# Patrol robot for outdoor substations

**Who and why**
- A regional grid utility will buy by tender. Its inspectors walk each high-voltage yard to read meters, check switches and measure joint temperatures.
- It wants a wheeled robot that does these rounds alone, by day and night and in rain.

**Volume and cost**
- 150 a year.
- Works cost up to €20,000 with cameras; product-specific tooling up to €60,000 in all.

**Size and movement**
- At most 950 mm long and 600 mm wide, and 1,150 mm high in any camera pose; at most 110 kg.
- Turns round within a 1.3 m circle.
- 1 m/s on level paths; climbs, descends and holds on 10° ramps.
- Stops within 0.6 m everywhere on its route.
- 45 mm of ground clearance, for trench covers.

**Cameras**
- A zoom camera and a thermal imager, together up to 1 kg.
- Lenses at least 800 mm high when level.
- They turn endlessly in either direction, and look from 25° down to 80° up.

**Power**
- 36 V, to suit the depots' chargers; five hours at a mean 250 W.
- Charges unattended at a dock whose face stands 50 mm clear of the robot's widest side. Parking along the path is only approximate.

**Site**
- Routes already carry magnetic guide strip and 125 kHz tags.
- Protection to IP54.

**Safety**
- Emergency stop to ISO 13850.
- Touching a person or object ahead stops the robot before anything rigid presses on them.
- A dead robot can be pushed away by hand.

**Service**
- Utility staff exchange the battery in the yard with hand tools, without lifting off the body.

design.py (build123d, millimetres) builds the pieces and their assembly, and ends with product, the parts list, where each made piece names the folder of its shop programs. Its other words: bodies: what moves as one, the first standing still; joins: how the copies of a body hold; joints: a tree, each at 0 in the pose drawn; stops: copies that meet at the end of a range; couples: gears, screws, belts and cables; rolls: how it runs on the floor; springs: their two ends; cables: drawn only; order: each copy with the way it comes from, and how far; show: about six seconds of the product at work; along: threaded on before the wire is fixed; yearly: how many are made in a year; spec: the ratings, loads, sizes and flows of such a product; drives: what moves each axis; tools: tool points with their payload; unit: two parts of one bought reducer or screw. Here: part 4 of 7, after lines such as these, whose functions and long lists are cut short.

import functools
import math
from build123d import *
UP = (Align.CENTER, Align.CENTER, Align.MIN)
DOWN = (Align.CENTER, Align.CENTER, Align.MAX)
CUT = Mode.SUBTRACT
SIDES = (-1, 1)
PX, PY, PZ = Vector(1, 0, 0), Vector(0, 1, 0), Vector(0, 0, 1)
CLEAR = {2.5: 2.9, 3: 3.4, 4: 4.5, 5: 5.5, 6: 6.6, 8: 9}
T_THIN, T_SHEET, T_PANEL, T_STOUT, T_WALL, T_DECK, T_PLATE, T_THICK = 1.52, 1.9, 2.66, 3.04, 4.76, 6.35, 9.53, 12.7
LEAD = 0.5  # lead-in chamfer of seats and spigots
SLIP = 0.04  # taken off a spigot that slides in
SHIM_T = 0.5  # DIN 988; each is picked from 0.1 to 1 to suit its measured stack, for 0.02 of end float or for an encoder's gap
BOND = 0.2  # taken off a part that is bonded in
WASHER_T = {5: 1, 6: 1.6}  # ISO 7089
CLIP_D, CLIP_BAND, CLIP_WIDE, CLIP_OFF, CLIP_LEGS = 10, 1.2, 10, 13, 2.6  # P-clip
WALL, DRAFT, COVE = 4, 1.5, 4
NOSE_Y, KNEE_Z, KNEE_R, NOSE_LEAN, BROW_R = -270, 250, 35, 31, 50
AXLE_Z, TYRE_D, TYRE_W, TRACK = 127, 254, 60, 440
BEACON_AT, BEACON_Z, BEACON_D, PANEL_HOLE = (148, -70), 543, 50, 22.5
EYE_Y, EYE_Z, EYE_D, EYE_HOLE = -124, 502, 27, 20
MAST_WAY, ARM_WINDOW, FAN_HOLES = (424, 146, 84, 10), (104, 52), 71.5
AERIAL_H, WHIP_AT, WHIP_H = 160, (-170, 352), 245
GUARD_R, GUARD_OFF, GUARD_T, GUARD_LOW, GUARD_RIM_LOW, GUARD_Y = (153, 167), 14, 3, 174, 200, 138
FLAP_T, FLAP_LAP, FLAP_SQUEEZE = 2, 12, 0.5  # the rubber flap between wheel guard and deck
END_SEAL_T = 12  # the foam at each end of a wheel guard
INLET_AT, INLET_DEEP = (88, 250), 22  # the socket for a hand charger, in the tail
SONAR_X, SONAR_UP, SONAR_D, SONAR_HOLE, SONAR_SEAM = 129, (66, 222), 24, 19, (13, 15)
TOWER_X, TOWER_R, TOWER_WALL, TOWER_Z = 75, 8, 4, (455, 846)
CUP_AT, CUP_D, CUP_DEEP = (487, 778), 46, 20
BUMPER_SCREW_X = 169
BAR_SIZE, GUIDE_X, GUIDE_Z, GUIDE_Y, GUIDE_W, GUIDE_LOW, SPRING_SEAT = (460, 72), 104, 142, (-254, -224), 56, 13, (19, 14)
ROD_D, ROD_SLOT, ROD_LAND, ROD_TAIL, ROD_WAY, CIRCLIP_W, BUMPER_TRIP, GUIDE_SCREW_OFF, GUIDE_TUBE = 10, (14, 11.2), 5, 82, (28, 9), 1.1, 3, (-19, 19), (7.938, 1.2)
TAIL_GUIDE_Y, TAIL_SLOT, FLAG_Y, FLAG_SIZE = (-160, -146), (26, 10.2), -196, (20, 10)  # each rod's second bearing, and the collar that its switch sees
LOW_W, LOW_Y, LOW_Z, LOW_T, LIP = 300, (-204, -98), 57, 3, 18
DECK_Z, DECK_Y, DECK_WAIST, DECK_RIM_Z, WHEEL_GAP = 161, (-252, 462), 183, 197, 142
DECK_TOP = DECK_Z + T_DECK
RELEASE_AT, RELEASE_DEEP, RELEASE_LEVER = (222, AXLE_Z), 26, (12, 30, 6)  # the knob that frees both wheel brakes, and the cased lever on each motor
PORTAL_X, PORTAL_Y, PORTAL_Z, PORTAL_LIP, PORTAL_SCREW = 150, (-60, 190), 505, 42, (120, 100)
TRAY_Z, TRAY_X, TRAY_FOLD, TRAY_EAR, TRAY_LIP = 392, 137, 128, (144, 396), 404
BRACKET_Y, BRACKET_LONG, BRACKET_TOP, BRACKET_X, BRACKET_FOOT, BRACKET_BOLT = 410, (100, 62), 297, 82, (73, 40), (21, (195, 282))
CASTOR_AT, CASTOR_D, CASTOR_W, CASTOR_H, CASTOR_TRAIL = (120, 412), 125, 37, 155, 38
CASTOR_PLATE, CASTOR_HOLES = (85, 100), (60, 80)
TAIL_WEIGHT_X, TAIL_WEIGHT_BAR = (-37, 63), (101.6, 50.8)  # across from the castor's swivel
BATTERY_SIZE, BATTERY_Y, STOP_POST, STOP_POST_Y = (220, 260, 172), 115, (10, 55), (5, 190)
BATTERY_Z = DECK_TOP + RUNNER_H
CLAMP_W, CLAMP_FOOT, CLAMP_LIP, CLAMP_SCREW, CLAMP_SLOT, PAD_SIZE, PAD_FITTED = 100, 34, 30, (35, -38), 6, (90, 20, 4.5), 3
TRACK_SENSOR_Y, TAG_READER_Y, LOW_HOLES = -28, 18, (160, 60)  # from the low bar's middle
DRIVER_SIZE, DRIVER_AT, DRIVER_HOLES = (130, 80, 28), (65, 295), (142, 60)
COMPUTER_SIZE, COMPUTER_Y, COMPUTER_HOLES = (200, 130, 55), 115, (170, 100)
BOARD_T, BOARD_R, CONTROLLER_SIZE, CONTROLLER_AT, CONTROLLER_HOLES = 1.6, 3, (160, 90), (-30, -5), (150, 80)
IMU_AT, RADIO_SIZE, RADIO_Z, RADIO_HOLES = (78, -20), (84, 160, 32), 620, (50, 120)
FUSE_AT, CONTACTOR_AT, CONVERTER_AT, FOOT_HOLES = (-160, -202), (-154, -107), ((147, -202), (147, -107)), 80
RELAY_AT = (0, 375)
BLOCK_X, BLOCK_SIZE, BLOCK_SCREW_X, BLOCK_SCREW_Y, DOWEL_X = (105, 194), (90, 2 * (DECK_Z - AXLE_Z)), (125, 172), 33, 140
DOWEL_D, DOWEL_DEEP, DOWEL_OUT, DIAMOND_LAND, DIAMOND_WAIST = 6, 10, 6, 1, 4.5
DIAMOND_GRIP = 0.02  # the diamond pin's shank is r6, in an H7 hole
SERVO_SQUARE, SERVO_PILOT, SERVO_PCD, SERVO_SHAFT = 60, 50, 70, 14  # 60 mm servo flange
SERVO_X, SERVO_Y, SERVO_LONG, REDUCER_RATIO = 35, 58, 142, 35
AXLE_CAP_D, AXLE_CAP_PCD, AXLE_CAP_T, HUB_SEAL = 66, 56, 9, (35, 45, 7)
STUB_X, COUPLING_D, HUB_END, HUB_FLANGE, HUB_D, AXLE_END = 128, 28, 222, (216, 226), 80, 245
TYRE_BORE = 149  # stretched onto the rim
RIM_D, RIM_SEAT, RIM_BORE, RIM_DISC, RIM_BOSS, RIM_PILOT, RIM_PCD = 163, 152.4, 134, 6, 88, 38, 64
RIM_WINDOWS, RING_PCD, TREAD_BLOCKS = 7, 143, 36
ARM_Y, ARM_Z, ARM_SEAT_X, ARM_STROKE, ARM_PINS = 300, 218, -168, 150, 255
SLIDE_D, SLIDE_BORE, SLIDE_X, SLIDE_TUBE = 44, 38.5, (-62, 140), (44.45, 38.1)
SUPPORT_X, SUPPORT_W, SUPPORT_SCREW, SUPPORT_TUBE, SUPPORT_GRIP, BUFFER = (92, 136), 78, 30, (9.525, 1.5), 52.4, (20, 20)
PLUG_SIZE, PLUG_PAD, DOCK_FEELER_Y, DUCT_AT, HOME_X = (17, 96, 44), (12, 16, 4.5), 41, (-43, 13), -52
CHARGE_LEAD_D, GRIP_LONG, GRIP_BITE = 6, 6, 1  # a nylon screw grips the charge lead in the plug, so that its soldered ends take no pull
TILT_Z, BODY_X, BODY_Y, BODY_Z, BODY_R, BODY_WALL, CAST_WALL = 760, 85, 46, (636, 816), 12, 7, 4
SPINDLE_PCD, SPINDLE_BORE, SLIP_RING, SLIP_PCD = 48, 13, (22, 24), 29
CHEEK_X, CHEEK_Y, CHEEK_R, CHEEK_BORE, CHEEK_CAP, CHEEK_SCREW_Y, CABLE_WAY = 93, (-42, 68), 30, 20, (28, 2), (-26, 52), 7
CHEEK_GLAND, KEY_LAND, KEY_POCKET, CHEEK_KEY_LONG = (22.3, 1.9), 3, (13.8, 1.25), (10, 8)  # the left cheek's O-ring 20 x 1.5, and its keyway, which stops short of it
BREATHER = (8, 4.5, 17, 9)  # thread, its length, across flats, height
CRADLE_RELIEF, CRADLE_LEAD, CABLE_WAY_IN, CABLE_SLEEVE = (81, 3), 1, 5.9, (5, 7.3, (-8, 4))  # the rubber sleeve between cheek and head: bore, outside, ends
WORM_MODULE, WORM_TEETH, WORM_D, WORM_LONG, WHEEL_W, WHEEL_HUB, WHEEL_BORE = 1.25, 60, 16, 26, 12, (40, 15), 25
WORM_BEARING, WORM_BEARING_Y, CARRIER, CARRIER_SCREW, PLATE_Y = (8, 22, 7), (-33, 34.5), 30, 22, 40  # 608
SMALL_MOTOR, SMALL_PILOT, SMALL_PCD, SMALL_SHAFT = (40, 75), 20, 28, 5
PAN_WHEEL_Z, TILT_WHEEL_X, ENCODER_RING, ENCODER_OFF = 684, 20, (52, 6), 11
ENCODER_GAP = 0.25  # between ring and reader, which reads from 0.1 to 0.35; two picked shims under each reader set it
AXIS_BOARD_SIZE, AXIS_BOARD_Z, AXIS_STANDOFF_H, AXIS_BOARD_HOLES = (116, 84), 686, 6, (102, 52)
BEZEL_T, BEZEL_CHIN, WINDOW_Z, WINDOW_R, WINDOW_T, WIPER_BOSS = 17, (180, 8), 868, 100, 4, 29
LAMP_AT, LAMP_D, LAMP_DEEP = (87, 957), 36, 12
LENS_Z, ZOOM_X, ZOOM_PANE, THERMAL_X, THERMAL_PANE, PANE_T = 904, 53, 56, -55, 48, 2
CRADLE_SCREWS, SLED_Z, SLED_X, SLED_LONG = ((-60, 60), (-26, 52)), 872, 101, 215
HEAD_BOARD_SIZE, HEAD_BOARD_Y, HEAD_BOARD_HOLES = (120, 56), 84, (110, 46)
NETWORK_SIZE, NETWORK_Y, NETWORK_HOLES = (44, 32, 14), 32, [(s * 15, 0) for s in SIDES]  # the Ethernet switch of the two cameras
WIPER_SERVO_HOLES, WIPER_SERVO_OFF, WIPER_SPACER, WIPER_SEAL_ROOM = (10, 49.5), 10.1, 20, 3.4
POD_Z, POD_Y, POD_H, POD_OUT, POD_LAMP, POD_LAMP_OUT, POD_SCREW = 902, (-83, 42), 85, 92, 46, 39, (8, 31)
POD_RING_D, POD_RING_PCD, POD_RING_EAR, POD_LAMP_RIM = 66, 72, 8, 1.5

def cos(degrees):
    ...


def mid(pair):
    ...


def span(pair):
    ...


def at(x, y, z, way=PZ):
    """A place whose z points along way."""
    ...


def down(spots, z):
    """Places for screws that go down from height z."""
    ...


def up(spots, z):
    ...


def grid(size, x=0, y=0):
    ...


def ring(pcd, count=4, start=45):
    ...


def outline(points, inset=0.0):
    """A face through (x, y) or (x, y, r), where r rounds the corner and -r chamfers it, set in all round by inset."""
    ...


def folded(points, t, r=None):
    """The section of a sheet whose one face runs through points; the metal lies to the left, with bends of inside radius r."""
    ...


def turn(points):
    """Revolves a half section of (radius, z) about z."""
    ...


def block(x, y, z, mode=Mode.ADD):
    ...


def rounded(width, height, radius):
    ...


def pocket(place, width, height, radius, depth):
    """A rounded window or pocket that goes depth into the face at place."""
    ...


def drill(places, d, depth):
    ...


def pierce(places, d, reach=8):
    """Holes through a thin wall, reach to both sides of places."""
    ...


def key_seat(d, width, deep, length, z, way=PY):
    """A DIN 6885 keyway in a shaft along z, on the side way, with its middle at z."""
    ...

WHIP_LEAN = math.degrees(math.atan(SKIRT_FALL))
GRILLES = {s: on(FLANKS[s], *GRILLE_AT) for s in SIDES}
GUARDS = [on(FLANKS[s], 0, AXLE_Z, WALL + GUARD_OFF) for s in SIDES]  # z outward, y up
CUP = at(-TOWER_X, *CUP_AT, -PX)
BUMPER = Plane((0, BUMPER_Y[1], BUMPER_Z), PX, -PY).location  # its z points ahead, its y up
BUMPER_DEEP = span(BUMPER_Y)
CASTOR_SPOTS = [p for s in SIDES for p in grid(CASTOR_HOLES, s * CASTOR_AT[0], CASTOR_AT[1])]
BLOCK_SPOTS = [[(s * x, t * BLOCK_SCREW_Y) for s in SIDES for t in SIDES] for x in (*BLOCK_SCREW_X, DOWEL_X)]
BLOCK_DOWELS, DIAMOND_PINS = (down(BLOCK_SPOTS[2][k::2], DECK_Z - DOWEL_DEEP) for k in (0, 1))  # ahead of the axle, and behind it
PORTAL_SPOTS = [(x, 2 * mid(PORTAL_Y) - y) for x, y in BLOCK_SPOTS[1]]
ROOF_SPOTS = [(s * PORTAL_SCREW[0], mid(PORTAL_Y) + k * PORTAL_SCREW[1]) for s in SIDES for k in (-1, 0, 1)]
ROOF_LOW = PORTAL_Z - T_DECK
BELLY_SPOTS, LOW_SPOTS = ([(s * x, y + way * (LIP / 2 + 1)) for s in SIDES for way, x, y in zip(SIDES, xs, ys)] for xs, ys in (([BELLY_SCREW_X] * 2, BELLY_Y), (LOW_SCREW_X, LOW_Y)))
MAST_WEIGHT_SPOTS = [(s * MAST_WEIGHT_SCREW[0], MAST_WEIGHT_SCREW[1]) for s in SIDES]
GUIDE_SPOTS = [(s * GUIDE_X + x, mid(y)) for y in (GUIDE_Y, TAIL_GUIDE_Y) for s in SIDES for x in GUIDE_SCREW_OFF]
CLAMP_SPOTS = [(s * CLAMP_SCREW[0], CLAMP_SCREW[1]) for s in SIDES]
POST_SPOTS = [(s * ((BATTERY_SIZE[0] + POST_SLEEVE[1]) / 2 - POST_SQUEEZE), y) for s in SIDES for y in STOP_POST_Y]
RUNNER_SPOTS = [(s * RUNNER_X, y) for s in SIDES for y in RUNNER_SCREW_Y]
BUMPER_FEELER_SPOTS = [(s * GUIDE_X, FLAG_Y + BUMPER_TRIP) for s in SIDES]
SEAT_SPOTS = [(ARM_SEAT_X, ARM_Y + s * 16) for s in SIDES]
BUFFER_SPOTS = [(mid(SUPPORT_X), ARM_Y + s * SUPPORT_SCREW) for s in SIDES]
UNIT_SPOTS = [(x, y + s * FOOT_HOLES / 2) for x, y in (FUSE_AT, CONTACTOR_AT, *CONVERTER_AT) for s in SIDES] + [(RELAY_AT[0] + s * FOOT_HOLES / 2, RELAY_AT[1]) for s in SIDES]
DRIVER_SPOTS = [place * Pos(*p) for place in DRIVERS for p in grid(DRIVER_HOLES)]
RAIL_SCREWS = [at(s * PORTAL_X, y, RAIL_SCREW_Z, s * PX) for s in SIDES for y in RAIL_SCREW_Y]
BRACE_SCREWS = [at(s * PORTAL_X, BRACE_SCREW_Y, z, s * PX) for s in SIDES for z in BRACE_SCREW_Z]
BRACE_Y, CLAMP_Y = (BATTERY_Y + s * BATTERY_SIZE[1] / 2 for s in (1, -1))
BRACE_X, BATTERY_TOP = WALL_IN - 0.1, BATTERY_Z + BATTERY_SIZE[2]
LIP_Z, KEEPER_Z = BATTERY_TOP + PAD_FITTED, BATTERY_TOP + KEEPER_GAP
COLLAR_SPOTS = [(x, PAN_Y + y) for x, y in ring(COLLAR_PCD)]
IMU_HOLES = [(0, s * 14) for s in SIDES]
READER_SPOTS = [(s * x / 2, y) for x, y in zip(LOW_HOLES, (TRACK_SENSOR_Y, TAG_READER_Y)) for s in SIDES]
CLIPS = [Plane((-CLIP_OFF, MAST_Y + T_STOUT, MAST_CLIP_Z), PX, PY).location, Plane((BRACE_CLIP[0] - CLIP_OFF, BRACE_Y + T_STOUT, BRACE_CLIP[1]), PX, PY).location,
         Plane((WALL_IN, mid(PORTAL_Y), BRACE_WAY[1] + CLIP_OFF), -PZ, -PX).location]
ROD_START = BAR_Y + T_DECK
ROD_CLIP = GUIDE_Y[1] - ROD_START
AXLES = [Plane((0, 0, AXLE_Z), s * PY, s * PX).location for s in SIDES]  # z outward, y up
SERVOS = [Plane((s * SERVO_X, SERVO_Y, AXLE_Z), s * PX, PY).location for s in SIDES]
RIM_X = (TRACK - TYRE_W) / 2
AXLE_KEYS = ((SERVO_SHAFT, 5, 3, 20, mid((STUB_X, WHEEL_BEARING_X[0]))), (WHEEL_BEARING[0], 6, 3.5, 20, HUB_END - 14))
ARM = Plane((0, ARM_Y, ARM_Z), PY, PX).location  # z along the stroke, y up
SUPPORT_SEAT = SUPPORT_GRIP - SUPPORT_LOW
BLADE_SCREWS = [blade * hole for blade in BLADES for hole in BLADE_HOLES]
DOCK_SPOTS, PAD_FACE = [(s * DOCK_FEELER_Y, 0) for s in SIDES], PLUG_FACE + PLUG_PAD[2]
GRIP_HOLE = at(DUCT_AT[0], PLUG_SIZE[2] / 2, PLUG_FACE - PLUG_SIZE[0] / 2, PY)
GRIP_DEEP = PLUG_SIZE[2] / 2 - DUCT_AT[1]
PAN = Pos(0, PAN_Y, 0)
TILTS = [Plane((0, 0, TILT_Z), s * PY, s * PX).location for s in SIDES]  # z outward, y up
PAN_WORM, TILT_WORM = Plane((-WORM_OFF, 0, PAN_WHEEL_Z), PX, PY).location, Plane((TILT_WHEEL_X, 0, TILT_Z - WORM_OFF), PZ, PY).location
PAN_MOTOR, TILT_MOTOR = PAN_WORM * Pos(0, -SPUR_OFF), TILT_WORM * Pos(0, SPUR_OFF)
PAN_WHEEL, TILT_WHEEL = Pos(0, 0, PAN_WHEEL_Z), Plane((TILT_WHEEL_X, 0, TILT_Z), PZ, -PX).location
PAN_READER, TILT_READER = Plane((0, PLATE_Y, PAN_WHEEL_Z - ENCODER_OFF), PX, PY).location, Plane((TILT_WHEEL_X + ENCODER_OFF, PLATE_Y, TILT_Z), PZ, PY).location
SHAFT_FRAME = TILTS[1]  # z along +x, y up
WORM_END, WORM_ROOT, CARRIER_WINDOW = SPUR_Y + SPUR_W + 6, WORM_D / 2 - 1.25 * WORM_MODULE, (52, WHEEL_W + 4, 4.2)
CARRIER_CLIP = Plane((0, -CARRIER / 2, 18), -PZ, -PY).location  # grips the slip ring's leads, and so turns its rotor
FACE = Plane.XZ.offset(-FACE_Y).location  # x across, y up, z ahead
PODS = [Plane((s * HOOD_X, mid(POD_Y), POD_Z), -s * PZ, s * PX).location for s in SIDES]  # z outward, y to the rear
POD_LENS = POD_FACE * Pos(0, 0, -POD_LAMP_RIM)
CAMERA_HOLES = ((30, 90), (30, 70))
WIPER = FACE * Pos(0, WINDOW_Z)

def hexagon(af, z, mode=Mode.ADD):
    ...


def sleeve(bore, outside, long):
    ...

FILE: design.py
@functools.cache
def lip_seal(shaft, outside, width):
    """DIN 3760 A, with its air side on z = 0."""
    r, out = shaft / 2, outside / 2
    with BuildPart() as seal:
        turn([(r + 1.5, 0), (out, 0, -0.4), (out, width, -0.4), (out - 1.6, width), (out - 1.6, 2), (r + 2.2, 2), (r + 2.6, width - 0.4), (r + 1.6, width - 0.4), (r, width - 2), (r + 1.4, 2)])
    return seal.part


@functools.cache
def parallel_key(width, high, long, form="A"):
    """DIN 6885, lying along x on z = 0; form AB has a square end toward +x."""
    with BuildPart() as key:
        with BuildSketch():
            SlotOverall(long, width)
            if form == "AB":
                Rectangle(long / 2, width, align=(Align.MIN, Align.CENTER))
        extrude(amount=high)
    return key.part


def keyed(d, deep, z, way=PY):
    """The place of a key in a shaft along z."""
    return Plane(way * (d / 2 - deep) + PZ * z, PZ, way).location


@functools.cache
def panel_nut(d, af, high):
    with BuildPart() as nut:
        hexagon(af, (0, high))
        pierce([(0, 0)], d, high)
    return nut.part


def make_spindle_nut():
    with BuildPart() as nut:
        turn([(WHEEL_BORE / 2, 0), (19, 0, -1), (19, 7, -1), (WHEEL_BORE / 2, 7)])
        with PolarLocations(19, 4):
            Box(4, 5, 14, mode=CUT)
    return nut.part


def rivet_nut(head):  # what it holds is drawn onto its head
    with BuildPart() as nut:
        turn([(2.8, head), (5, head), (5, 0), (3.5, 0), (3.5, -12, -0.4), (2.5, -12), (2.5, -6.5), (2.8, -6.5)])
    return nut.part


def grommet(size, t):
    """For a panel from z = 0 down to -t; one for a thick panel is pushed in, and has a tapered lip for its second flange."""
    hole, bore, flange = (d / 2 for d in size)
    back = [(hole + 0.7, -t), (hole - 0.5, -t - 2)] if t > T_SHEET else [(flange, -t), (flange, -t - 2, 0.8)]
    with BuildPart() as rubber:
        turn([(bore, 2), (flange, 2, 0.8), (flange, 0), (hole, 0), (hole, -t), *back, (bore, -t - 2)])
    return rubber.part


CLIP_EYE = Pos(CLIP_OFF, 0, CLIP_D / 2 + CLIP_BAND)


def make_p_clip():
    with BuildPart() as clip:
        block((-CLIP_WIDE / 2, CLIP_OFF), (-CLIP_WIDE / 2, CLIP_WIDE / 2), (0, CLIP_LEGS))
        with Locations(CLIP_EYE * Rot(90, 0, 0)):
            Cylinder(CLIP_D / 2 + CLIP_BAND, CLIP_WIDE)
            Cylinder(CLIP_D / 2, CLIP_WIDE, mode=CUT)
        pierce([(0, 0)], CLEAR[4], CLIP_LEGS)
    return clip.part


FLAG_HOLE = at(FLAG_SIZE[0] / 2, 0, FLAG_SIZE[1] / 2, PX)


def make_rod_collar():
    """The bumper's switch sees it only while the bumper is right out."""
    with BuildPart() as collar:
        add(sleeve(ROD_D, *FLAG_SIZE))
        drill([FLAG_HOLE], 5, FLAG_SIZE[0] / 2)
    return collar.part


ARM_PIN_LONG = 40


def make_diamond_pin():
    """Sets the wheel's toe. Its two lands lie across the line to the round dowel, so the holes' spacing may be 0.1 off either way."""
    r, head, top = (DOWEL_D + DIAMOND_GRIP) / 2, (DOWEL_D - SLIP) / 2, DOWEL_DEEP + DOWEL_OUT
    with BuildPart() as pin:
        turn([(0, 0), (r, 0, -LEAD), (r, DOWEL_DEEP), (head, DOWEL_DEEP), (head, top, -LEAD), (0, top)])
        for s in SIDES:
            relief = [(0, s * DIAMOND_WAIST / 2), (r, s * DIAMOND_LAND / 2), (r, s * DOWEL_D), (-r, s * DOWEL_D), (-r, s * DIAMOND_LAND / 2)]
            extrude(Pos(0, 0, DOWEL_DEEP) * outline(relief), DOWEL_OUT, mode=CUT)
    return pin.part


def make_arm_pin():
    with BuildPart() as pin:
        turn([(1.8, 0), (3, 0, -0.6), (3, ARM_PIN_LONG, -0.6), (1.8, ARM_PIN_LONG)])
        block((0, 3), (-0.4, 0.4), (0, ARM_PIN_LONG), CUT)
    return pin.part


SPRING_D, SPRING_WIRE, SPRING_COILS, SPRING_FREE, SPRING_FITTED = 18, 1.3, 5.5, 60, GUIDE_Y[0] + SPRING_SEAT[1] - ROD_START


def make_bumper_spring():
    with BuildPart() as spring:
        add(sleeve(SPRING_D - 2 * SPRING_WIRE, SPRING_D, SPRING_FITTED))
    return spring.part


# ---------------------------------------------------------------- bought units of the chassis


def make_tyre():
    r, flange = TYRE_D / 2, RIM_D / 2 + 0.3
    with BuildPart() as tyre:
        turn([(TYRE_BORE / 2, T_STOUT), (flange, T_STOUT), (flange + 3, 0, 2), (r - 16, 0, 30), (r, 5, 9), (r, TYRE_W - 5, 9), (r - 16, TYRE_W, 30), (flange + 3, TYRE_W, 2), (flange, TYRE_W - 5), (TYRE_BORE / 2, TYRE_W - 5)])
        for z in (21, TYRE_W - 21):
            revolve(Plane.XZ * outline([(r - 4, z - 1.5), (r + 1, z - 1.5), (r + 1, z + 1.5), (r - 4, z + 1.5)]), Axis.Z, mode=CUT)
        with Locations(*[Rot(0, 0, (k + (s > 0) / 2 + 0.25) * 360 / TREAD_BLOCKS) * Pos(r, 0, TYRE_W / 2 + s * 20) for k in range(TREAD_BLOCKS) for s in SIDES]):
            Box(11, 5, 22, mode=CUT)
    return tyre.part


CASTOR_AXLE = Location((-CASTOR_TRAIL, 0, CASTOR_D / 2 - CASTOR_H), (90, 0, 0))
CASTOR_SHEET, CASTOR_HUB, CASTOR_RACE, CASTOR_END = 3, 44, (64, 11), 17  # fork and hub caps end this far below the axle


def make_castor_plate():
    t, (race, high) = CASTOR_SHEET, CASTOR_RACE
    with BuildPart() as plate:
        with BuildSketch():
            RectangleRounded(*CASTOR_PLATE[::-1], 7)
        extrude(amount=-t)
        pierce(grid(CASTOR_HOLES[::-1]), CLEAR[8])
        floor = -2 * t - high - 0.1
        turn([(0, -t), (0.36 * race, -t), (0.46 * race, -t - 5.4), (6, -t - 5.4), (6, floor), (9, floor), (6, floor - 3), (0, floor - 3)])
    return plate.part


def make_castor_fork():
    t, (race, high), half = CASTOR_SHEET, CASTOR_RACE, CASTOR_HUB / 2
    top = -t - high
    with BuildPart() as fork:
        extrude(Plane.YZ * folded([(half + t, -CASTOR_H), (half + t, top), (-half - t, top), (-half - t, -CASTOR_H)], t), CASTOR_D, both=True)
        with BuildSketch(Plane.XZ):
            with Locations((-CASTOR_TRAIL, CASTOR_D / 2 - CASTOR_H)):
                Circle(CASTOR_END)
            with Locations((0, top - high / 2)):
                Rectangle(race, high)
            make_hull()
        extrude(amount=CASTOR_D, both=True, mode=Mode.INTERSECT)
        turn([(0, top), (race / 2, top), (0.46 * race, top + 5.5), (0, top + 5.5)])
        pierce([(0, 0, top)], 12.2)
        with Locations(CASTOR_AXLE):
            Cylinder(5, CASTOR_HUB + 2 * t + 10)
    return fork.part


def make_castor_wheel():
    r, half, hub = CASTOR_D / 2, CASTOR_W / 2, CASTOR_HUB / 2 - 0.1
    side = [(5.05, hub), (11, hub), (13, half - 3), (46, half - 3), (48, half), (r, half, 9)]
    with BuildPart() as wheel:
        turn(side + [(a, -b, *c) for a, b, *c in side[::-1]])
    return wheel.part


def make_castor_cap():
    with BuildPart() as cap:
        turn([(0, 5), (5, 5), (5, 0), (CASTOR_END, 0), (CASTOR_END, 2), (CASTOR_END - 8, 8, 12), (0, 8)])
    return cap.part


def servo_flange(z):
    with BuildSketch(Plane.XY.offset(z[0])) as square:
        RectangleRounded(SERVO_SQUARE, SERVO_SQUARE, 3)
    extrude(square.sketch, span(z))


MOTOR_KEY_Z = -17
REDUCER_FLANGE, REDUCER_KEY_X, REDUCER_END = 10, BLOCK_X[0] + 13, STUB_X - 0.5
REDUCERS = [Plane((0, 0, AXLE_Z), PY, s * PX).location for s in SIDES]  # z outward, x to the rear
REDUCER_INLET = Plane((SERVO_Y, 0, SERVO_X), PZ, PX).location


def make_reducer_case():
    face = BLOCK_X[0]
    with BuildPart() as case:
        turn([(0, 5), (29, 5, -2), (29, 64), (28, 64), (28, 66), (29, 66), (29, face), (SERVO_PILOT / 2 - SLIP / 2, face), (SERVO_PILOT / 2 - SLIP / 2, face + 3.5, -LEAD), (0, face + 3.5)])
        servo_flange((face - REDUCER_FLANGE, face))
        with Locations(REDUCER_INLET):
            Cylinder(20, SERVO_Y, align=DOWN)
            Box(SERVO_SQUARE, SERVO_SQUARE, REDUCER_FLANGE, align=DOWN)
        pierce(down(ring(SERVO_PCD), face), CLEAR[5], REDUCER_FLANGE)
        drill([REDUCER_INLET * Pos(*p) for p in ring(SERVO_PCD)], 5, REDUCER_FLANGE)
        drill([REDUCER_INLET], SERVO_PILOT, 4)
        drill([REDUCER_INLET], 24.1, SERVO_Y)
        drill(up([(SERVO_Y + MOTOR_KEY_Z, 0)], SERVO_X - 20), 6, 10)
        drill([(0, 0, face + 3.5)], 20.1, face + 3.5 - 24.9)
    return case.part


def make_reducer_output():
    with BuildPart() as shaft:
        turn([(0, 25), (10, 25), (10, BLOCK_X[0] + 3.5), (SERVO_SHAFT / 2 - SLIP / 4, BLOCK_X[0] + 3.5), (SERVO_SHAFT / 2 - SLIP / 4, REDUCER_END, -LEAD), (0, REDUCER_END)])
        key_seat(SERVO_SHAFT, 5, 3, 16, REDUCER_KEY_X)
    return shaft.part


def make_reducer_input():
    with BuildPart() as hub:
        turn([(0, 10.2 - SERVO_Y), (12, 10.2 - SERVO_Y), (12, -5), (SERVO_SHAFT / 2, -5), (SERVO_SHAFT / 2, -31), (0, -31)])
        block((-SERVO_SHAFT / 2 - 2.3, 0), (-2.5, 2.5), (-31, -5), CUT)
        drill([at(-12, 0, MOTOR_KEY_Z, -PX)], 4, 4)
    return hub.part


MOTOR_PLUGS = (100, 128)  # power with brake, and encoder, from the flange


def make_wheel_motor():
    half = SERVO_SQUARE / 2
    with BuildPart() as motor:
        servo_flange((0, 8))
        for z, size in (((8, 84), half), ((84, 85), half - 1), ((85, 116), half), ((116, SERVO_LONG), half - 2)):  # windings, brake, encoder
            extrude(Pos(0, 0, z[0]) * outline([(i * size, j * size, -17) for i, j in ((-1, -1), (1, -1), (1, 1), (-1, 1))]), span(z))
        turn([(0, -3), (SERVO_PILOT / 2 - SLIP / 2, -3, -LEAD), (SERVO_PILOT / 2 - SLIP / 2, 0), (0, 0)])
        for z in MOTOR_PLUGS:
            block((half - 3, half + 10), (-9, 9), (z - 8, z + 8))
        with Locations((0, 0, SERVO_LONG)):
            Box(*RELEASE_LEVER, align=UP)
        pierce(ring(SERVO_PCD), CLEAR[5])
        drill(up([(0, 0)], -3), SERVO_SHAFT + 0.1, 83.1)
    return motor.part


def make_wheel_motor_shaft():
    with BuildPart() as shaft:
        turn([(0, -30), (SERVO_SHAFT / 2, -30, -LEAD), (SERVO_SHAFT / 2, 80), (0, 80)])
        key_seat(SERVO_SHAFT, 5, 3, 20, MOTOR_KEY_Z, -PX)
    return shaft.part


def finned_box(size, fins, holes=()):
    """A cast case with cooling fins on top and M4 threads in its floor."""
    long, wide, high = size
    with BuildPart() as case:
        with BuildSketch():
            RectangleRounded(long, wide, 4)
        extrude(amount=high)
        for k in range(fins):
            y = (k - (fins - 1) / 2) * 8
            block((-long / 2 + 10, long / 2 - 10), (y - 2.5, y + 2.5), (high - 6, high), CUT)
        if holes:
            drill(up(holes, 0), 4, 10)
    return case.part


def make_wheel_driver():
    with BuildPart() as driver:
        add(finned_box(DRIVER_SIZE, 7))
        extrude(rounded(DRIVER_HOLES[0] + 12, DRIVER_SIZE[1], 4), FOOT_T)
        pierce(grid(DRIVER_HOLES), CLEAR[4], FOOT_T)
    return driver.part


def make_computer():
    return finned_box(COMPUTER_SIZE, 15, grid(COMPUTER_HOLES))


def make_radio():
    return finned_box(RADIO_SIZE, 0, grid(RADIO_HOLES))


IMU_SIZE, TRACK_SENSOR_SIZE, TAG_READER_SIZE = (36, 40, 18), (180, 30, 17), (80, 50, 20)
TRACK_HOLES, TAG_HOLES = [[(s * x / 2, 0) for s in SIDES] for x in LOW_HOLES]


def make_imu():
    return finned_box(IMU_SIZE, 0, IMU_HOLES)


def make_track_sensor():
    return finned_box(TRACK_SENSOR_SIZE, 0, TRACK_HOLES)


def make_tag_reader():
    return finned_box(TAG_READER_SIZE, 0, TAG_HOLES)


BATTERY_PLUG_Z, BATTERY_PLUGS = 300, (-90, 65, 92)  # power, data, and charge with key


def make_battery():
    width, long, high = BATTERY_SIZE
    with BuildPart() as battery:
        Box(width, long, high, align=UP)
        fillet(battery.edges(), 5)
        with Locations(*[(x, -long / 2, BATTERY_PLUG_Z - BATTERY_Z) for x in BATTERY_PLUGS]):
            Box(24, 20, 20)
        for s in SIDES:  # a sunk bar handle at each end
            recess = Plane((0, s * long / 2, high - 45), PX, s * PY).location
            pocket(recess, 100, 66, 8, 36)
            with Locations(recess * Location((0, 0, -7), (0, 90, 0))):
                Cylinder(6, 102)
    return battery.part


FOOT_T, STUD_Y, STUD_H = 3, 18, 8
FUSE_SIZE, CONTACTOR_SIZE, CONVERTER_SIZE, RELAY_SIZE = (36, 30), (50, 55), (64, 32), (26, 30)


def deck_unit(width, high):
    """A potted unit with two feet and two terminal posts."""
    with BuildPart() as unit:
        with BuildSketch():
            RectangleRounded(width, FOOT_HOLES - 14, 5)
        extrude(amount=high)
        chamfer(unit.edges().group_by(Axis.Z)[-1], 2)
        with BuildSketch():
            SlotOverall(FOOT_HOLES + 12, 16, rotation=90)
        extrude(amount=FOOT_T)
        pierce([(0, s * FOOT_HOLES / 2) for s in SIDES], CLEAR[4], FOOT_T)
        for s in SIDES:
            block((-width / 2 + 4, width / 2 - 4), (s * STUD_Y - 6, s * STUD_Y + 6), (high, high + STUD_H))
    return unit.part


def make_fuse_box():
    return deck_unit(*FUSE_SIZE)


def make_contactor():
    return deck_unit(*CONTACTOR_SIZE)


def make_charge_relay():
    return deck_unit(*RELAY_SIZE)


def make_converter():
    return deck_unit(*CONVERTER_SIZE)


FEELER_LONG, FEELER_SHORT = 50, 24


def proximity_switch(long):
    """Its sensing face lies on z = 0."""
    with BuildPart() as switch:
        turn([(0, -long), (4, -long, -0.5), (4, 0, -0.5), (0, 0)])
    return switch.part


PUSH_ROD_D, PUSH_TUBE_D, PUSH_MOTOR_OFF, PUSH_GEAR_Z = 20, 33, 38, (14, 44)


def make_push_rod_case():
    top = ARM_PINS - 17
    with BuildPart() as case:
        with BuildSketch(Plane.XY.offset(PUSH_GEAR_Z[0])):
            with Locations((PUSH_MOTOR_OFF / 2, 0)):
                SlotCenterToCenter(PUSH_MOTOR_OFF, 44)
        extrude(amount=span(PUSH_GEAR_Z))
        fillet(case.edges().filter_by(Axis.Z, reverse=True), 2.5)
        turn([(0, PUSH_GEAR_Z[1]), (PUSH_TUBE_D / 2, PUSH_GEAR_Z[1]), (PUSH_TUBE_D / 2, top - 14), (PUSH_TUBE_D / 2 + 1.5, top - 14), (PUSH_TUBE_D / 2 + 1.5, top), (0, top)])
        with Locations((PUSH_MOTOR_OFF, 0, PUSH_GEAR_Z[1])):
            Cylinder(17, 58, align=UP)
        extrude(Plane.XZ * outline([(-10, PUSH_GEAR_Z[0]), (-10, -10, 9), (10, -10, 9), (10, PUSH_GEAR_Z[0])]), 10, both=True)
        pierce([at(0, 0, 0, PY)], 6.4, 10)
        drill([(0, 0, top)], PUSH_ROD_D + 0.2, top - PUSH_GEAR_Z[1] + 2)
    return case.part


def make_push_rod():
    with BuildPart() as rod:
        turn([(0, PUSH_GEAR_Z[1]), (PUSH_ROD_D / 2, PUSH_GEAR_Z[1]), (PUSH_ROD_D / 2, ARM_PINS + 10, -2), (0, ARM_PINS + 10)])
        pierce([at(0, 0, ARM_PINS, PX)], 6.1, PUSH_ROD_D)
    return rod.part


BUFFER_PLATE, BUFFER_STUD, BUFFER_NUT = 2, 10, 7.5


def make_buffer_foot():
    with BuildPart() as foot:
        turn([(0, -BUFFER_STUD), (3, -BUFFER_STUD, -0.7), (3, 0), (BUFFER[0] / 2, 0), (BUFFER[0] / 2, BUFFER_PLATE), (0, BUFFER_PLATE)])
    return foot.part


def make_buffer_rubber():
    r, top = BUFFER[0] / 2, BUFFER[1] - BUFFER_PLATE
    with BuildPart() as rubber:
        turn([(0, BUFFER_PLATE), (r, BUFFER_PLATE), (r, top), (4.7, top), (4.7, BUFFER[1] - BUFFER_NUT - 1), (0, BUFFER[1] - BUFFER_NUT - 1)])
    return rubber.part


def make_buffer_head():
    r, top = BUFFER[0] / 2, BUFFER[1]
    with BuildPart() as head:
        turn([(0, top - BUFFER_NUT - 1), (4.7, top - BUFFER_NUT - 1), (4.7, top - BUFFER_PLATE), (r, top - BUFFER_PLATE), (r, top), (0, top)])
        drill([(0, 0, top)], 6, BUFFER_NUT)
    return head.part


# ---------------------------------------------------------------- fittings of the shell; a panel's face lies on z = 0

BARREL = 14  # how far a fitting's thread goes behind the panel's face


def barrel(d, long=BARREL):
    return [(0, -long), (d / 2, -long, -0.6), (d / 2, 0)]


def make_beacon_base():
    with BuildPart() as base:
        turn([*barrel(22), (BEACON_D / 2, 0, -1.5), (BEACON_D / 2, 7, -1), (0, 7)])
    return base.part


def make_beacon_dome():
    r = BEACON_D / 2 - 1.5
    with BuildPart() as dome:
        turn([(0, 7), (r, 7), (r - 1.5, 36, 20), (0, 36)])
    return dome.part


def make_eye_camera():
    r = EYE_D / 2
    with BuildPart() as eye:
        turn([*barrel(19, 30), (r, 0, -1.5), (r, 5, 2), (8, 5), (7, 3), (4, 4.5, 6), (0, 4.5)])
    return eye.part


def make_sonar():
    """Its face stands upright on the sloping hatch."""
    face = Rot(NOSE_LEAN, 0, 0) * Pos(0, 0, 9)
    with BuildPart() as sonar:
        with Locations(face):
            Cylinder(SONAR_D / 2 - 2.5, 20, align=DOWN)
        fillet(sonar.edges().sort_by(Axis.Z)[-1], 1)
        with BuildSketch(Plane(face)):  # the seam round its diaphragm
            Circle(SONAR_SEAM[1] / 2)
            Circle(SONAR_SEAM[0] / 2, mode=CUT)
        extrude(amount=-0.6, mode=CUT)
        split(bisect_by=Plane.XY, keep=Keep.TOP)
        turn([*barrel(18, 20), (SONAR_D / 2 + 1, 0), (SONAR_D / 2 + 1, 2.5, 1.5), (0, 2.5)])
    return sonar.part


def make_rod_antenna():
    with BuildPart() as antenna:
        turn([*barrel(8), (6, 0), (6, 20), (4.5, 78), (2.5, 84), (2, AERIAL_H - 8), (3, AERIAL_H - 7), (3, AERIAL_H, 2), (0, AERIAL_H)])
    return antenna.part


WHIP_KNUCKLE = 30


def make_whip_base():
    with BuildPart() as base:
        turn([*barrel(10), (9, 0), (9, 6, -1), (6.5, 6), (6.5, WHIP_KNUCKLE - 4), (0, WHIP_KNUCKLE - 4)])
        with Locations((0, 0, WHIP_KNUCKLE)):
            Sphere(7.5)
        drill([Location((0, 0, WHIP_KNUCKLE), (WHIP_LEAN, 0, 0)) * Pos(0, 0, 8)], 8, 8)
    return base.part


def make_whip():
    long = WHIP_H - WHIP_KNUCKLE
    with BuildPart() as whip:
        turn([(0, 0), (4, 0), (4, 26), (1.2, 40), (1.2, 100), (3, 102), (3, 122), (1.2, 124), (1.2, long - 6), (2.2, long - 5), (2.2, long, 1.5), (0, long)])
    return whip.part


def make_radio_socket():
    with BuildPart() as socket:
        turn([*barrel(16, 12), (11, 0), (11, 3, -0.5), (8, 3), (8, 15, -0.5), (4.2, 15), (4.2, 6), (1.5, 6), (1.5, 13), (0, 13)])
    return socket.part


def make_stub_antenna():
    """Screws onto the radio's N socket."""
    with BuildPart() as antenna:
        turn([(8, 5), (10, 5, -0.5), (10, 17, -1), (5, 17), (4.5, 30, 3), (0, 30), (0, 15), (8, 15)])
    return antenna.part


def make_stop_collar():
    with BuildPart() as collar:
        turn([*barrel(22), (14.75, 0), (14.75, 11, 1.2), (9, 11), (9, 3), (0, 3)])
    return collar.part


def make_stop_head():
    with BuildPart() as head:
        turn([(0, 3), (9, 3), (9, 18), (20, 18, 1.5), (20, 35, 9), (0, 35)])
    return head.part


def make_key_switch():
    with BuildPart() as switch:
        turn([*barrel(22), (14.75, 0), (14.75, 11, 1.2), (9, 11), (9, 14, -0.5), (0, 14)])
        extrude(Plane.YZ * outline([(-4, 14), (4, 14), (4, 18), (11, 20, 3), (11, 36, 6), (-11, 36, 6), (-11, 20, 3), (-4, 18)]), 1.2, both=True)
    return switch.part


def make_charge_inlet():  # with its cap on
    with BuildPart() as inlet:
        turn([*barrel(22, INLET_DEEP), (15, 0), (15, 3, -0.5), (13, 3), (13, 14, 2), (0, 14)])
    return inlet.part


def make_release_bush():
    with BuildPart() as bush:
        turn([*barrel(10, RELEASE_DEEP), (9, 0), (9, 5, -0.5), (3, 5), (3, -15), (0, -15)])
    return bush.part


def make_release_knob():
    with BuildPart() as knob:
        turn([(0, -15), (3, -15), (3, 5), (6, 5), (6, 18, 3), (16, 20, 2), (16, 28, 3), (0, 28)])
    return knob.part


CONTACT_DEEP = 47


def make_contact_block():
    with BuildPart() as contacts:
        turn([(0, -BARREL - 6), (14.5, -BARREL - 6), (14.5, -TOWER_WALL), (11, -TOWER_WALL), (11, -BARREL - 1), (0, -BARREL - 1)])
        for s in SIDES:
            block((s * 0.15, s * 10), (-19, 19), (-CONTACT_DEEP, -BARREL - 6))
    return contacts.part


FAN_SIZE, FILTER_T, SPEAKER_FLANGE, SPEAKER_DEEP = (80, 15), 10, 3, 32


def make_filter_frame():
    side = FAN_SIZE[0]
    with BuildPart() as frame:
        with BuildSketch():
            RectangleRounded(side, side, 3.5)
            Circle(side / 2 - 2, mode=CUT)
        extrude(amount=FILTER_T)
        pierce(grid((FAN_HOLES, FAN_HOLES)), 4.3, FILTER_T)
    return frame.part


def make_fan_frame():
    side, deep = FAN_SIZE
    with BuildPart() as frame:
        with BuildSketch():
            RectangleRounded(side, side, 3.5)
            Circle(side / 2 - 2, mode=CUT)
        extrude(amount=deep)
        Cylinder(17.5, 3, align=UP)
        with PolarLocations(0, 2):
            Box(side - 2, 4, 3, align=UP)
        pierce(grid((FAN_HOLES, FAN_HOLES)), 4.3, deep)
    return frame.part


def make_fan_rotor():
    deep = FAN_SIZE[1]
    with BuildPart() as rotor:
        turn([(0, 3), (5, 3), (5, 3.5), (17.5, 3.5), (17.5, deep - 1, 1.5), (0, deep - 1)])
        with Locations(*[Rot(0, 0, k * 360 / 7) * Location((25, 0, deep / 2 + 1.2), (48, 0, 0)) for k in range(7)]):
            Box(21, 12, 1)
    return rotor.part


FINGER_WIRE = 1.6


def make_finger_guard():
    corners = grid((FAN_HOLES, FAN_HOLES))
    with BuildPart() as guard:
        with BuildSketch():
            for r in (38, 31, 24, 17, 10):
                Circle(r + FINGER_WIRE / 2)
                Circle(r - FINGER_WIRE / 2, mode=CUT)
            for angle in (45, -45):
                Rectangle(FAN_HOLES / cos(45), FINGER_WIRE, rotation=angle)
            with Locations(*corners):
                Circle(3.8)
                Circle(2.2, mode=CUT)
        extrude(amount=FINGER_WIRE)
    return guard.part


def make_speaker():
    with BuildPart() as speaker:
        with BuildSketch():
            RectangleRounded(FAN_SIZE[0], FAN_SIZE[0], 4)
        extrude(amount=SPEAKER_FLANGE)
        turn([(0, 0), (37, 0), (37, 5), (24, 20), (25, 20), (25, SPEAKER_DEEP, -1), (0, SPEAKER_DEEP)])
        revolve(Plane.XZ * outline([(0, 0), (34, 0), (10, 14), (0, 10)]), Axis.Z, mode=CUT)
        pierce(grid((FAN_HOLES, FAN_HOLES)), 4.3)
    return speaker.part


# ---------------------------------------------------------------- bought units of the pan-tilt unit and head

SLIP_FLANGE = (34, 2.5)


def make_slip_ring():
    with BuildPart() as stator:
        turn([(0, -SLIP_FLANGE[1]), (SLIP_FLANGE[0] / 2, -SLIP_FLANGE[1]), (SLIP_FLANGE[0] / 2, 0), (SLIP_RING[0] / 2, 0), (SLIP_RING[0] / 2, SLIP_RING[1]), (4.05, SLIP_RING[1]), (4.05, 2), (0, 2)])
        pierce(ring(SLIP_PCD, 3, 90), CLEAR[2.5], SLIP_FLANGE[1])
    return stator.part


def make_slip_rotor():
    with BuildPart() as rotor:
        turn([(0, 2.1), (4, 2.1), (4, SLIP_RING[1] + 9, -0.5), (0, SLIP_RING[1] + 9)])
    return rotor.part


def make_axis_motor():
    (d, long), r = SMALL_MOTOR, SMALL_SHAFT / 2 + 0.05
    with BuildPart() as motor:
        turn([(0, -long), (d / 2, -long, -1), (d / 2, 0, -LEAD), (SMALL_PILOT / 2, 0), (SMALL_PILOT / 2, 2), (r, 2), (r, 10 - long), (0, 10 - long)])
        drill(down(ring(SMALL_PCD), 0), 3, 5)
    return motor.part


def make_axis_motor_shaft():
    r, end = SMALL_SHAFT / 2 - SLIP / 4, WORM_END - PLATE_Y
    with BuildPart() as shaft:
        turn([(0, 10.1 - SMALL_MOTOR[1]), (r, 10.1 - SMALL_MOTOR[1]), (r, end, -0.3), (0, end)])
        block((SMALL_SHAFT / 2 - 0.5, 3), (-3, 3), (end - 15, end), CUT)
    return shaft.part


FLANGE_STUD = (16, 30)  # DIN 835: in the collar, and over it


def make_flange_stud():
    with BuildPart() as stud:
        turn([(0, -FLANGE_STUD[0]), (4, -FLANGE_STUD[0], -1), (4, FLANGE_STUD[1], -1), (0, FLANGE_STUD[1])])
    return stud.part


def make_breather():
    """Lets the sealed housing breathe through a membrane."""
    d, long, af, high = BREATHER
    with BuildPart() as vent:
        hexagon(af, (0, high / 2))
        turn([*barrel(d, long), (af / 2 - 1, 0), (af / 2 - 1, high, 2), (0, high)])
    return vent.part


def make_cable_sleeve():
    """Seals the head cable's way from the cheek into the head, and gives where the two holes don't line up."""
    bore, outside, (low, high) = CABLE_SLEEVE
    with BuildPart() as rubber:
        turn([(bore / 2, low), (outside / 2, low, -LEAD), (outside / 2, high, -LEAD), (bore / 2, high)])
    return rubber.part


READER_SIZE = (16, 8, PLATE_Y - SHIM_T - ENCODER_RING[0] / 2 - ENCODER_GAP)


def make_encoder_reader():
    with BuildPart() as reader:
        Box(*READER_SIZE, align=DOWN)
        drill([(s * 5, 0) for s in SIDES], 3, 6)
    return reader.part


ZOOM_SIZE, THERMAL_SIZE = (56, 105), (50, 80)


def camera(size, pane, holes):
    """It stands on z = 0 and looks along -y from y = 0, where its lens enters the bezel."""
    (width, long), high = size, LENS_Z - SLED_Z
    with BuildPart() as body:
        block((-width / 2, width / 2), (12, long), (0, 2 * high))
        chamfer(body.edges().filter_by(Axis.Y).group_by(Axis.Z)[-1], 6)
        with Locations(at(0, 12, high, -PY)):
            Cylinder(pane / 2 - 4, 12 + BEZEL_T - WINDOW_T - 1, align=UP)
        drill([at(0, WINDOW_T + 1 - BEZEL_T, high, -PY)], pane - 16, 2)
        drill(up([(0, y) for y in holes], 0), 4, 8)
    return body.part


def make_zoom_camera():
    return camera(ZOOM_SIZE, ZOOM_PANE, CAMERA_HOLES[0])


def make_thermal_camera():
    return camera(THERMAL_SIZE, THERMAL_PANE, CAMERA_HOLES[1])


def make_network_module():
    return finned_box(NETWORK_SIZE, 0, NETWORK_HOLES)


@functools.cache
def disc(d, t):
    with BuildPart() as pane:
        Cylinder(d / 2, t, align=DOWN)
    return pane.part


def make_head_lamp():
    r = LAMP_D / 2 - BOND / 4
    with BuildPart() as lamp:
        turn([(0, -LAMP_DEEP), (r, -LAMP_DEEP, -LEAD), (r, 1, -LEAD), (r - 4, 1), (r - 4, -2), (0, -2)])
    return lamp.part


POD_LAMP_DEEP = 24


def make_pod_lamp():
    r = POD_LAMP / 2 - BOND / 4
    with BuildPart() as lamp:
        turn([(0, -POD_LAMP_DEEP), (r, -POD_LAMP_DEEP, -LEAD), (r, 0), (r + 2.8, 0), (r + 2.8, POD_LAMP_RIM), (r - 2, POD_LAMP_RIM), (r - 2, POD_LAMP_RIM - 3), (0, POD_LAMP_RIM - 3)])
    return lamp.part


SERVO_CASE, SERVO_EAR, SERVO_UP, SERVO_SPLINE = (20, 40.4, 26.7), 2.5, 10, (5.9, 15.4)  # standard servo
WIPER_SERVO = WIPER * Pos(0, 0, -BEZEL_T - WIPER_SPACER - SERVO_EAR)


def make_wiper_servo():
    width, long, low = SERVO_CASE
    y = WIPER_SERVO_OFF
    with BuildPart() as case:
        block((-width / 2, width / 2), (y - long / 2, y + long / 2), (-low, SERVO_UP))
        block((-width / 2, width / 2), (y - long / 2 - 7, y + long / 2 + 7), (0, SERVO_EAR))
        fillet(case.edges().filter_by(Axis.Z).filter_by(lambda e: abs(e.center().Y - y) > long / 2 + 1), 2)
        turn([(0, SERVO_UP), (6.5, SERVO_UP), (6.5, SERVO_UP + 1.6), (0, SERVO_UP + 1.6)])
        drill([(0, 0, SERVO_UP + 1.6)], SERVO_SPLINE[0] + 0.1, 8.1)
        pierce(grid(WIPER_SERVO_HOLES, 0, y), CLEAR[3], SERVO_EAR)
    return case.part


def make_wiper_servo_output():
    with BuildPart() as spline:
        turn([(0, SERVO_UP - 6.4), (SERVO_SPLINE[0] / 2, SERVO_UP - 6.4), (SERVO_SPLINE[0] / 2, SERVO_SPLINE[1], -0.3), (0, SERVO_SPLINE[1])])
    return spline.part


# ---------------------------------------------------------------- places

FLIP = Rot(180, 0, 0)
SIDE_NAMES = ("right", "left")

WORMS, MOTORS, WHEELS, READERS = [[PAN * p for p in pair] for pair in ((PAN_WORM, TILT_WORM), (PAN_MOTOR, TILT_MOTOR), (PAN_WHEEL, TILT_WHEEL), (PAN_READER, TILT_READER))]
GRILLE_PLATES = [GRILLES[s] * Pos(0, 0, -WALL - T_STOUT) for s in SIDES]
SPEAKER, FILTER = (plate * FLIP for plate in GRILLE_PLATES)
FAN = FILTER * Pos(0, 0, FILTER_T)
RELAY = Location((*RELAY_AT, DECK_TOP), (0, 0, 90))
TAIL_WEIGHTS = [Location((s * CASTOR_AT[0], CASTOR_AT[1], DECK_TOP), (0, 0, 90 - 90 * s)) for s in SIDES]
ROD_PLACES = [at(s * GUIDE_X, ROD_START, GUIDE_Z, PY) for s in SIDES]
BUMPER_FEELERS = up(BUMPER_FEELER_SPOTS, GUIDE_Z + FLAG_SIZE[0] / 2 + 1)
FLAGS = [Plane((s * GUIDE_X, FLAG_Y, GUIDE_Z), -PZ, PY).location for s in SIDES]
FLAPS = [guard * Location((0, 0, -GUARD_T - FLAP_T / 2), (0, 90 - 90 * s, 0)) for s, guard in zip(SIDES, GUARDS)]
GUARD_SEALS = [Plane((0, end * (GUARD_Y + END_SEAL_T / 2 - FLAP_SQUEEZE), 0), s * PX, -s * PY).location for s in SIDES for end in SIDES]
HOME_FEELER = Pos(HOME_X, ARM_Y, ARM_Z - SLIDE_D / 2 - 1)
FEELER_NUTS = [*down([*BUMPER_FEELER_SPOTS, (HOME_X, ARM_Y)], DECK_TOP), *[ARM * p for p in up(DOCK_SPOTS, SLIDE_X[1])]]
DOCK_FEELERS = [ARM * Pos(*p, PAD_FACE - 0.5) for p in DOCK_SPOTS]
SUPPORT = Plane((mid(SUPPORT_X), ARM_Y, ARM_Z), PY, PZ).location
LOW_BAR = Pos(0, mid(LOW_Y))
SOCKET = CUP * Pos(0, 0, 2.4 - CUP_DEEP)
STANDOFF_H = 8
CONTROLLER = Pos(*CONTROLLER_AT, TRAY_Z - T_SHEET + STANDOFF_H)
AXIS_BOARD = PAN * Plane((0, -BODY_Y - AXIS_STANDOFF_H, AXIS_BOARD_Z), -PX, -PY).location
HEAD_BOARD = PAN * Pos(0, HEAD_BOARD_Y, SLED_Z - T_SHEET + STANDOFF_H)
HEAD_LAMPS = [PAN * FACE * Pos(s * LAMP_AT[0], LAMP_AT[1]) for s in SIDES]
POD_LAMPS = [PAN * pod * POD_LENS for pod in PODS]
CHEEKS = [PAN * side * Pos(0, 0, CHEEK_X) for side in TILTS]
SHAFT = PAN * SHAFT_FRAME
ABOUT_PORTAL, ABOUT_BRACKET = ([Location((0, 2 * y, 0), (0, 0, 180)), Location()] for y in (mid(PORTAL_Y), BRACKET_Y))
PAD = Pos(0, CLAMP_Y + CLAMP_LIP - PAD_SIZE[1] / 2 - 1, LIP_Z) * FLIP
KEEPER_PAD = Pos(0, BRACE_Y - CLAMP_LIP + PAD_SIZE[1] / 2 + 1, KEEPER_Z) * FLIP
ALL_CLIPS = [*CLIPS, WORMS[1] * CARRIER_CLIP]
CABLE_CAP_PLACE = CHEEKS[1] * Pos(0, 0, T_THICK)
CHEEK_KEYS = [place * keyed(CHEEK_BORE, 3.5, land + long / 2, -s * PX) for s, place, land, long in zip(SIDES, CHEEKS, (0, KEY_LAND), CHEEK_KEY_LONG)]


def each(frames, places):
    return [frame * place for frame in frames for place in places]


def behind(places, depth):
    """The same holes, met from the other side."""
    return each(places, [Pos(0, 0, -depth) * FLIP])


# Designation, body and places of the fasteners; a pair of bodies shares the places out in halves.
WHEEL_BODIES, WORM_BODIES, ROTOR_BODIES = [tuple(f"{a} {b}" for a in sides) for sides, b in ((SIDE_NAMES, "wheel"), (("pan", "tilt"), "worm"), (("pan", "tilt"), "rotor"))]
FASTENERS = {
    "Coupling set screw": ("ISO4026 M4x5", WHEEL_BODIES, each(AXLES, [at(0, COUPLING_D / 2, AXLE_KEYS[0][4], PY)])),
    "Input set screw": ("ISO4026 M4x3", ("right rotor", "left rotor"), each(SERVOS, [at(-12, 0, MOTOR_KEY_Z, -PX)])),
    "Axle cap screw": ("ISO4762 M4x16", "chassis", each(AXLES, down(ring(AXLE_CAP_PCD), BLOCK_X[1] + AXLE_CAP_T))),
    "Reducer screw": ("ISO4762 M5x20", "chassis", each(AXLES, up(ring(SERVO_PCD), BLOCK_X[0] - REDUCER_FLANGE))),
    "Wheel motor screw": ("ISO4762 M5x16", "chassis", each(SERVOS, down(ring(SERVO_PCD), 8))),
    "Axle nut": ("ISO10511 M12", WHEEL_BODIES, each(AXLES, [Pos(0, 0, HUB_END + 6)])),
    "Rim screw": ("ISO4762 M6x20", WHEEL_BODIES, each(AXLES, down(ring(RIM_PCD, start=0), HUB_FLANGE[1] + 2 * RIM_DISC))),
    "Rim ring screw": ("ISO7380 M4x12", WHEEL_BODIES, each(AXLES, up(ring(RING_PCD, 6, 0), RIM_X))),
    "Block dowel": ("ISO2338 6x16", "chassis", BLOCK_DOWELS),
    "Block screw": ("ISO4762 M8x20", "chassis", down(BLOCK_SPOTS[0], DECK_TOP)),
    "Portal block screw": ("ISO4762 M8x25", "chassis", down(BLOCK_SPOTS[1], DECK_TOP + T_WALL)),
    "Portal screw": ("ISO4762 M8x25", "chassis", down(PORTAL_SPOTS, DECK_TOP + T_WALL)),
    "Portal nut": ("ISO10511 M8", "chassis", up(PORTAL_SPOTS, DECK_Z)),
    "Brace nut": ("CLINCH M5", "chassis", behind(BRACE_SCREWS, PORTAL_X - BRACE_X + T_STOUT)),
    "Brace screw": ("ISO7380 M5x12", "chassis", BRACE_SCREWS),
    "Rail screw": ("ISO7380 M5x12", "chassis", RAIL_SCREWS),
    "Roof screw": ("ISO4762 M6x12", "chassis", up(ROOF_SPOTS, ROOF_LOW - T_WALL)),
    "Runner screw": ("ISO7380 M6x25", "chassis", up(RUNNER_SPOTS, DECK_Z)),
    "Castor screw": ("ISO4762 M8x80", "chassis", down(CASTOR_SPOTS, DECK_TOP + TAIL_WEIGHT_BAR[1])),
    "Castor nut": ("ISO10511 M8", "chassis", up(CASTOR_SPOTS, CASTOR_H - CASTOR_SHEET)),
    "Mast weight screw": ("ISO4762 M6x20", "chassis", up(MAST_WEIGHT_SPOTS, DECK_Z)),
    "Pan screw": ("ISO7380 M5x8", "chassis", up(BELLY_SPOTS, DECK_Z - T_THIN)),
    "Low bar screw": ("ISO7380 M5x10", "chassis", up(LOW_SPOTS, DECK_Z - LOW_T)),
    "Floor sensor screw": ("ISO7380 M4x10", "chassis", each([LOW_BAR], up(READER_SPOTS, LOW_Z))),
    "Guide washer": ("ISO7089 M5", "chassis", up(GUIDE_SPOTS, GUIDE_Z - GUIDE_LOW)),
    "Guide screw": ("ISO4762 M5x40", "chassis", up(GUIDE_SPOTS, GUIDE_Z - GUIDE_LOW - WASHER_T[5])),
    "Rod screw": ("ISO10642 M5x16", "bumper", behind(ROD_PLACES, T_DECK)),
    "Rod clip": ("DIN6799 8", "bumper", each(ROD_PLACES, [Pos(0, 0, ROD_CLIP)])),
    "Collar set screw": ("ISO4026 M5x5", "bumper", each(FLAGS, [FLAG_HOLE * Pos(0, 0, -0.05)])),
    "Bumper screw": ("ISO7380 M6x10", "bumper", each([BUMPER], down([(s * BUMPER_SCREW_X, 0) for s in SIDES], BUMPER_DEEP))),
    "Clamp washer": ("ISO7089 M5", "chassis", down(CLAMP_SPOTS, DECK_TOP + T_STOUT)),
    "Clamp screw": ("ISO4762 M5x10", "chassis", down(CLAMP_SPOTS, DECK_TOP + T_STOUT + WASHER_T[5])),
    "Post screw": ("ISO4762 M5x60", "chassis", down(POST_SPOTS, DECK_TOP + STOP_POST[1])),
    "Unit screw": ("ISO4762 M4x10", "chassis", down(UNIT_SPOTS, DECK_TOP + FOOT_T)),
    "Seat screw": ("ISO4762 M6x20", "chassis", up(SEAT_SPOTS, DECK_Z)),
    "Push rod screw": ("ISO4762 M6x35", "chassis", [Pos(ARM_SEAT_X, ARM_Y, ARM_Z + 10)]),
    "Support washer": ("ISO7089 M6", "chassis", down(BUFFER_SPOTS, ARM_Z + SUPPORT_SEAT)),
    "Support screw": ("ISO4762 M6x60", "chassis", down(BUFFER_SPOTS, ARM_Z + SUPPORT_SEAT + WASHER_T[6])),
    "Blade screw": ("ISO10642 M3x12", "arm", each([ARM], BLADE_SCREWS)),
    "Nylon grip screw": (f"ISO4026 M4x{GRIP_LONG}", "arm", [ARM * GRIP_HOLE * Pos(0, 0, CHARGE_LEAD_D / 2 - GRIP_BITE + GRIP_LONG - GRIP_DEEP)]),
    "Driver screw": ("ISO4762 M4x8", "chassis", each(DRIVER_SPOTS, [Pos(0, 0, FOOT_T)])),
    "Collar screw": ("ISO4762 M8x20", "chassis", up(COLLAR_SPOTS, ROOF_LOW)),
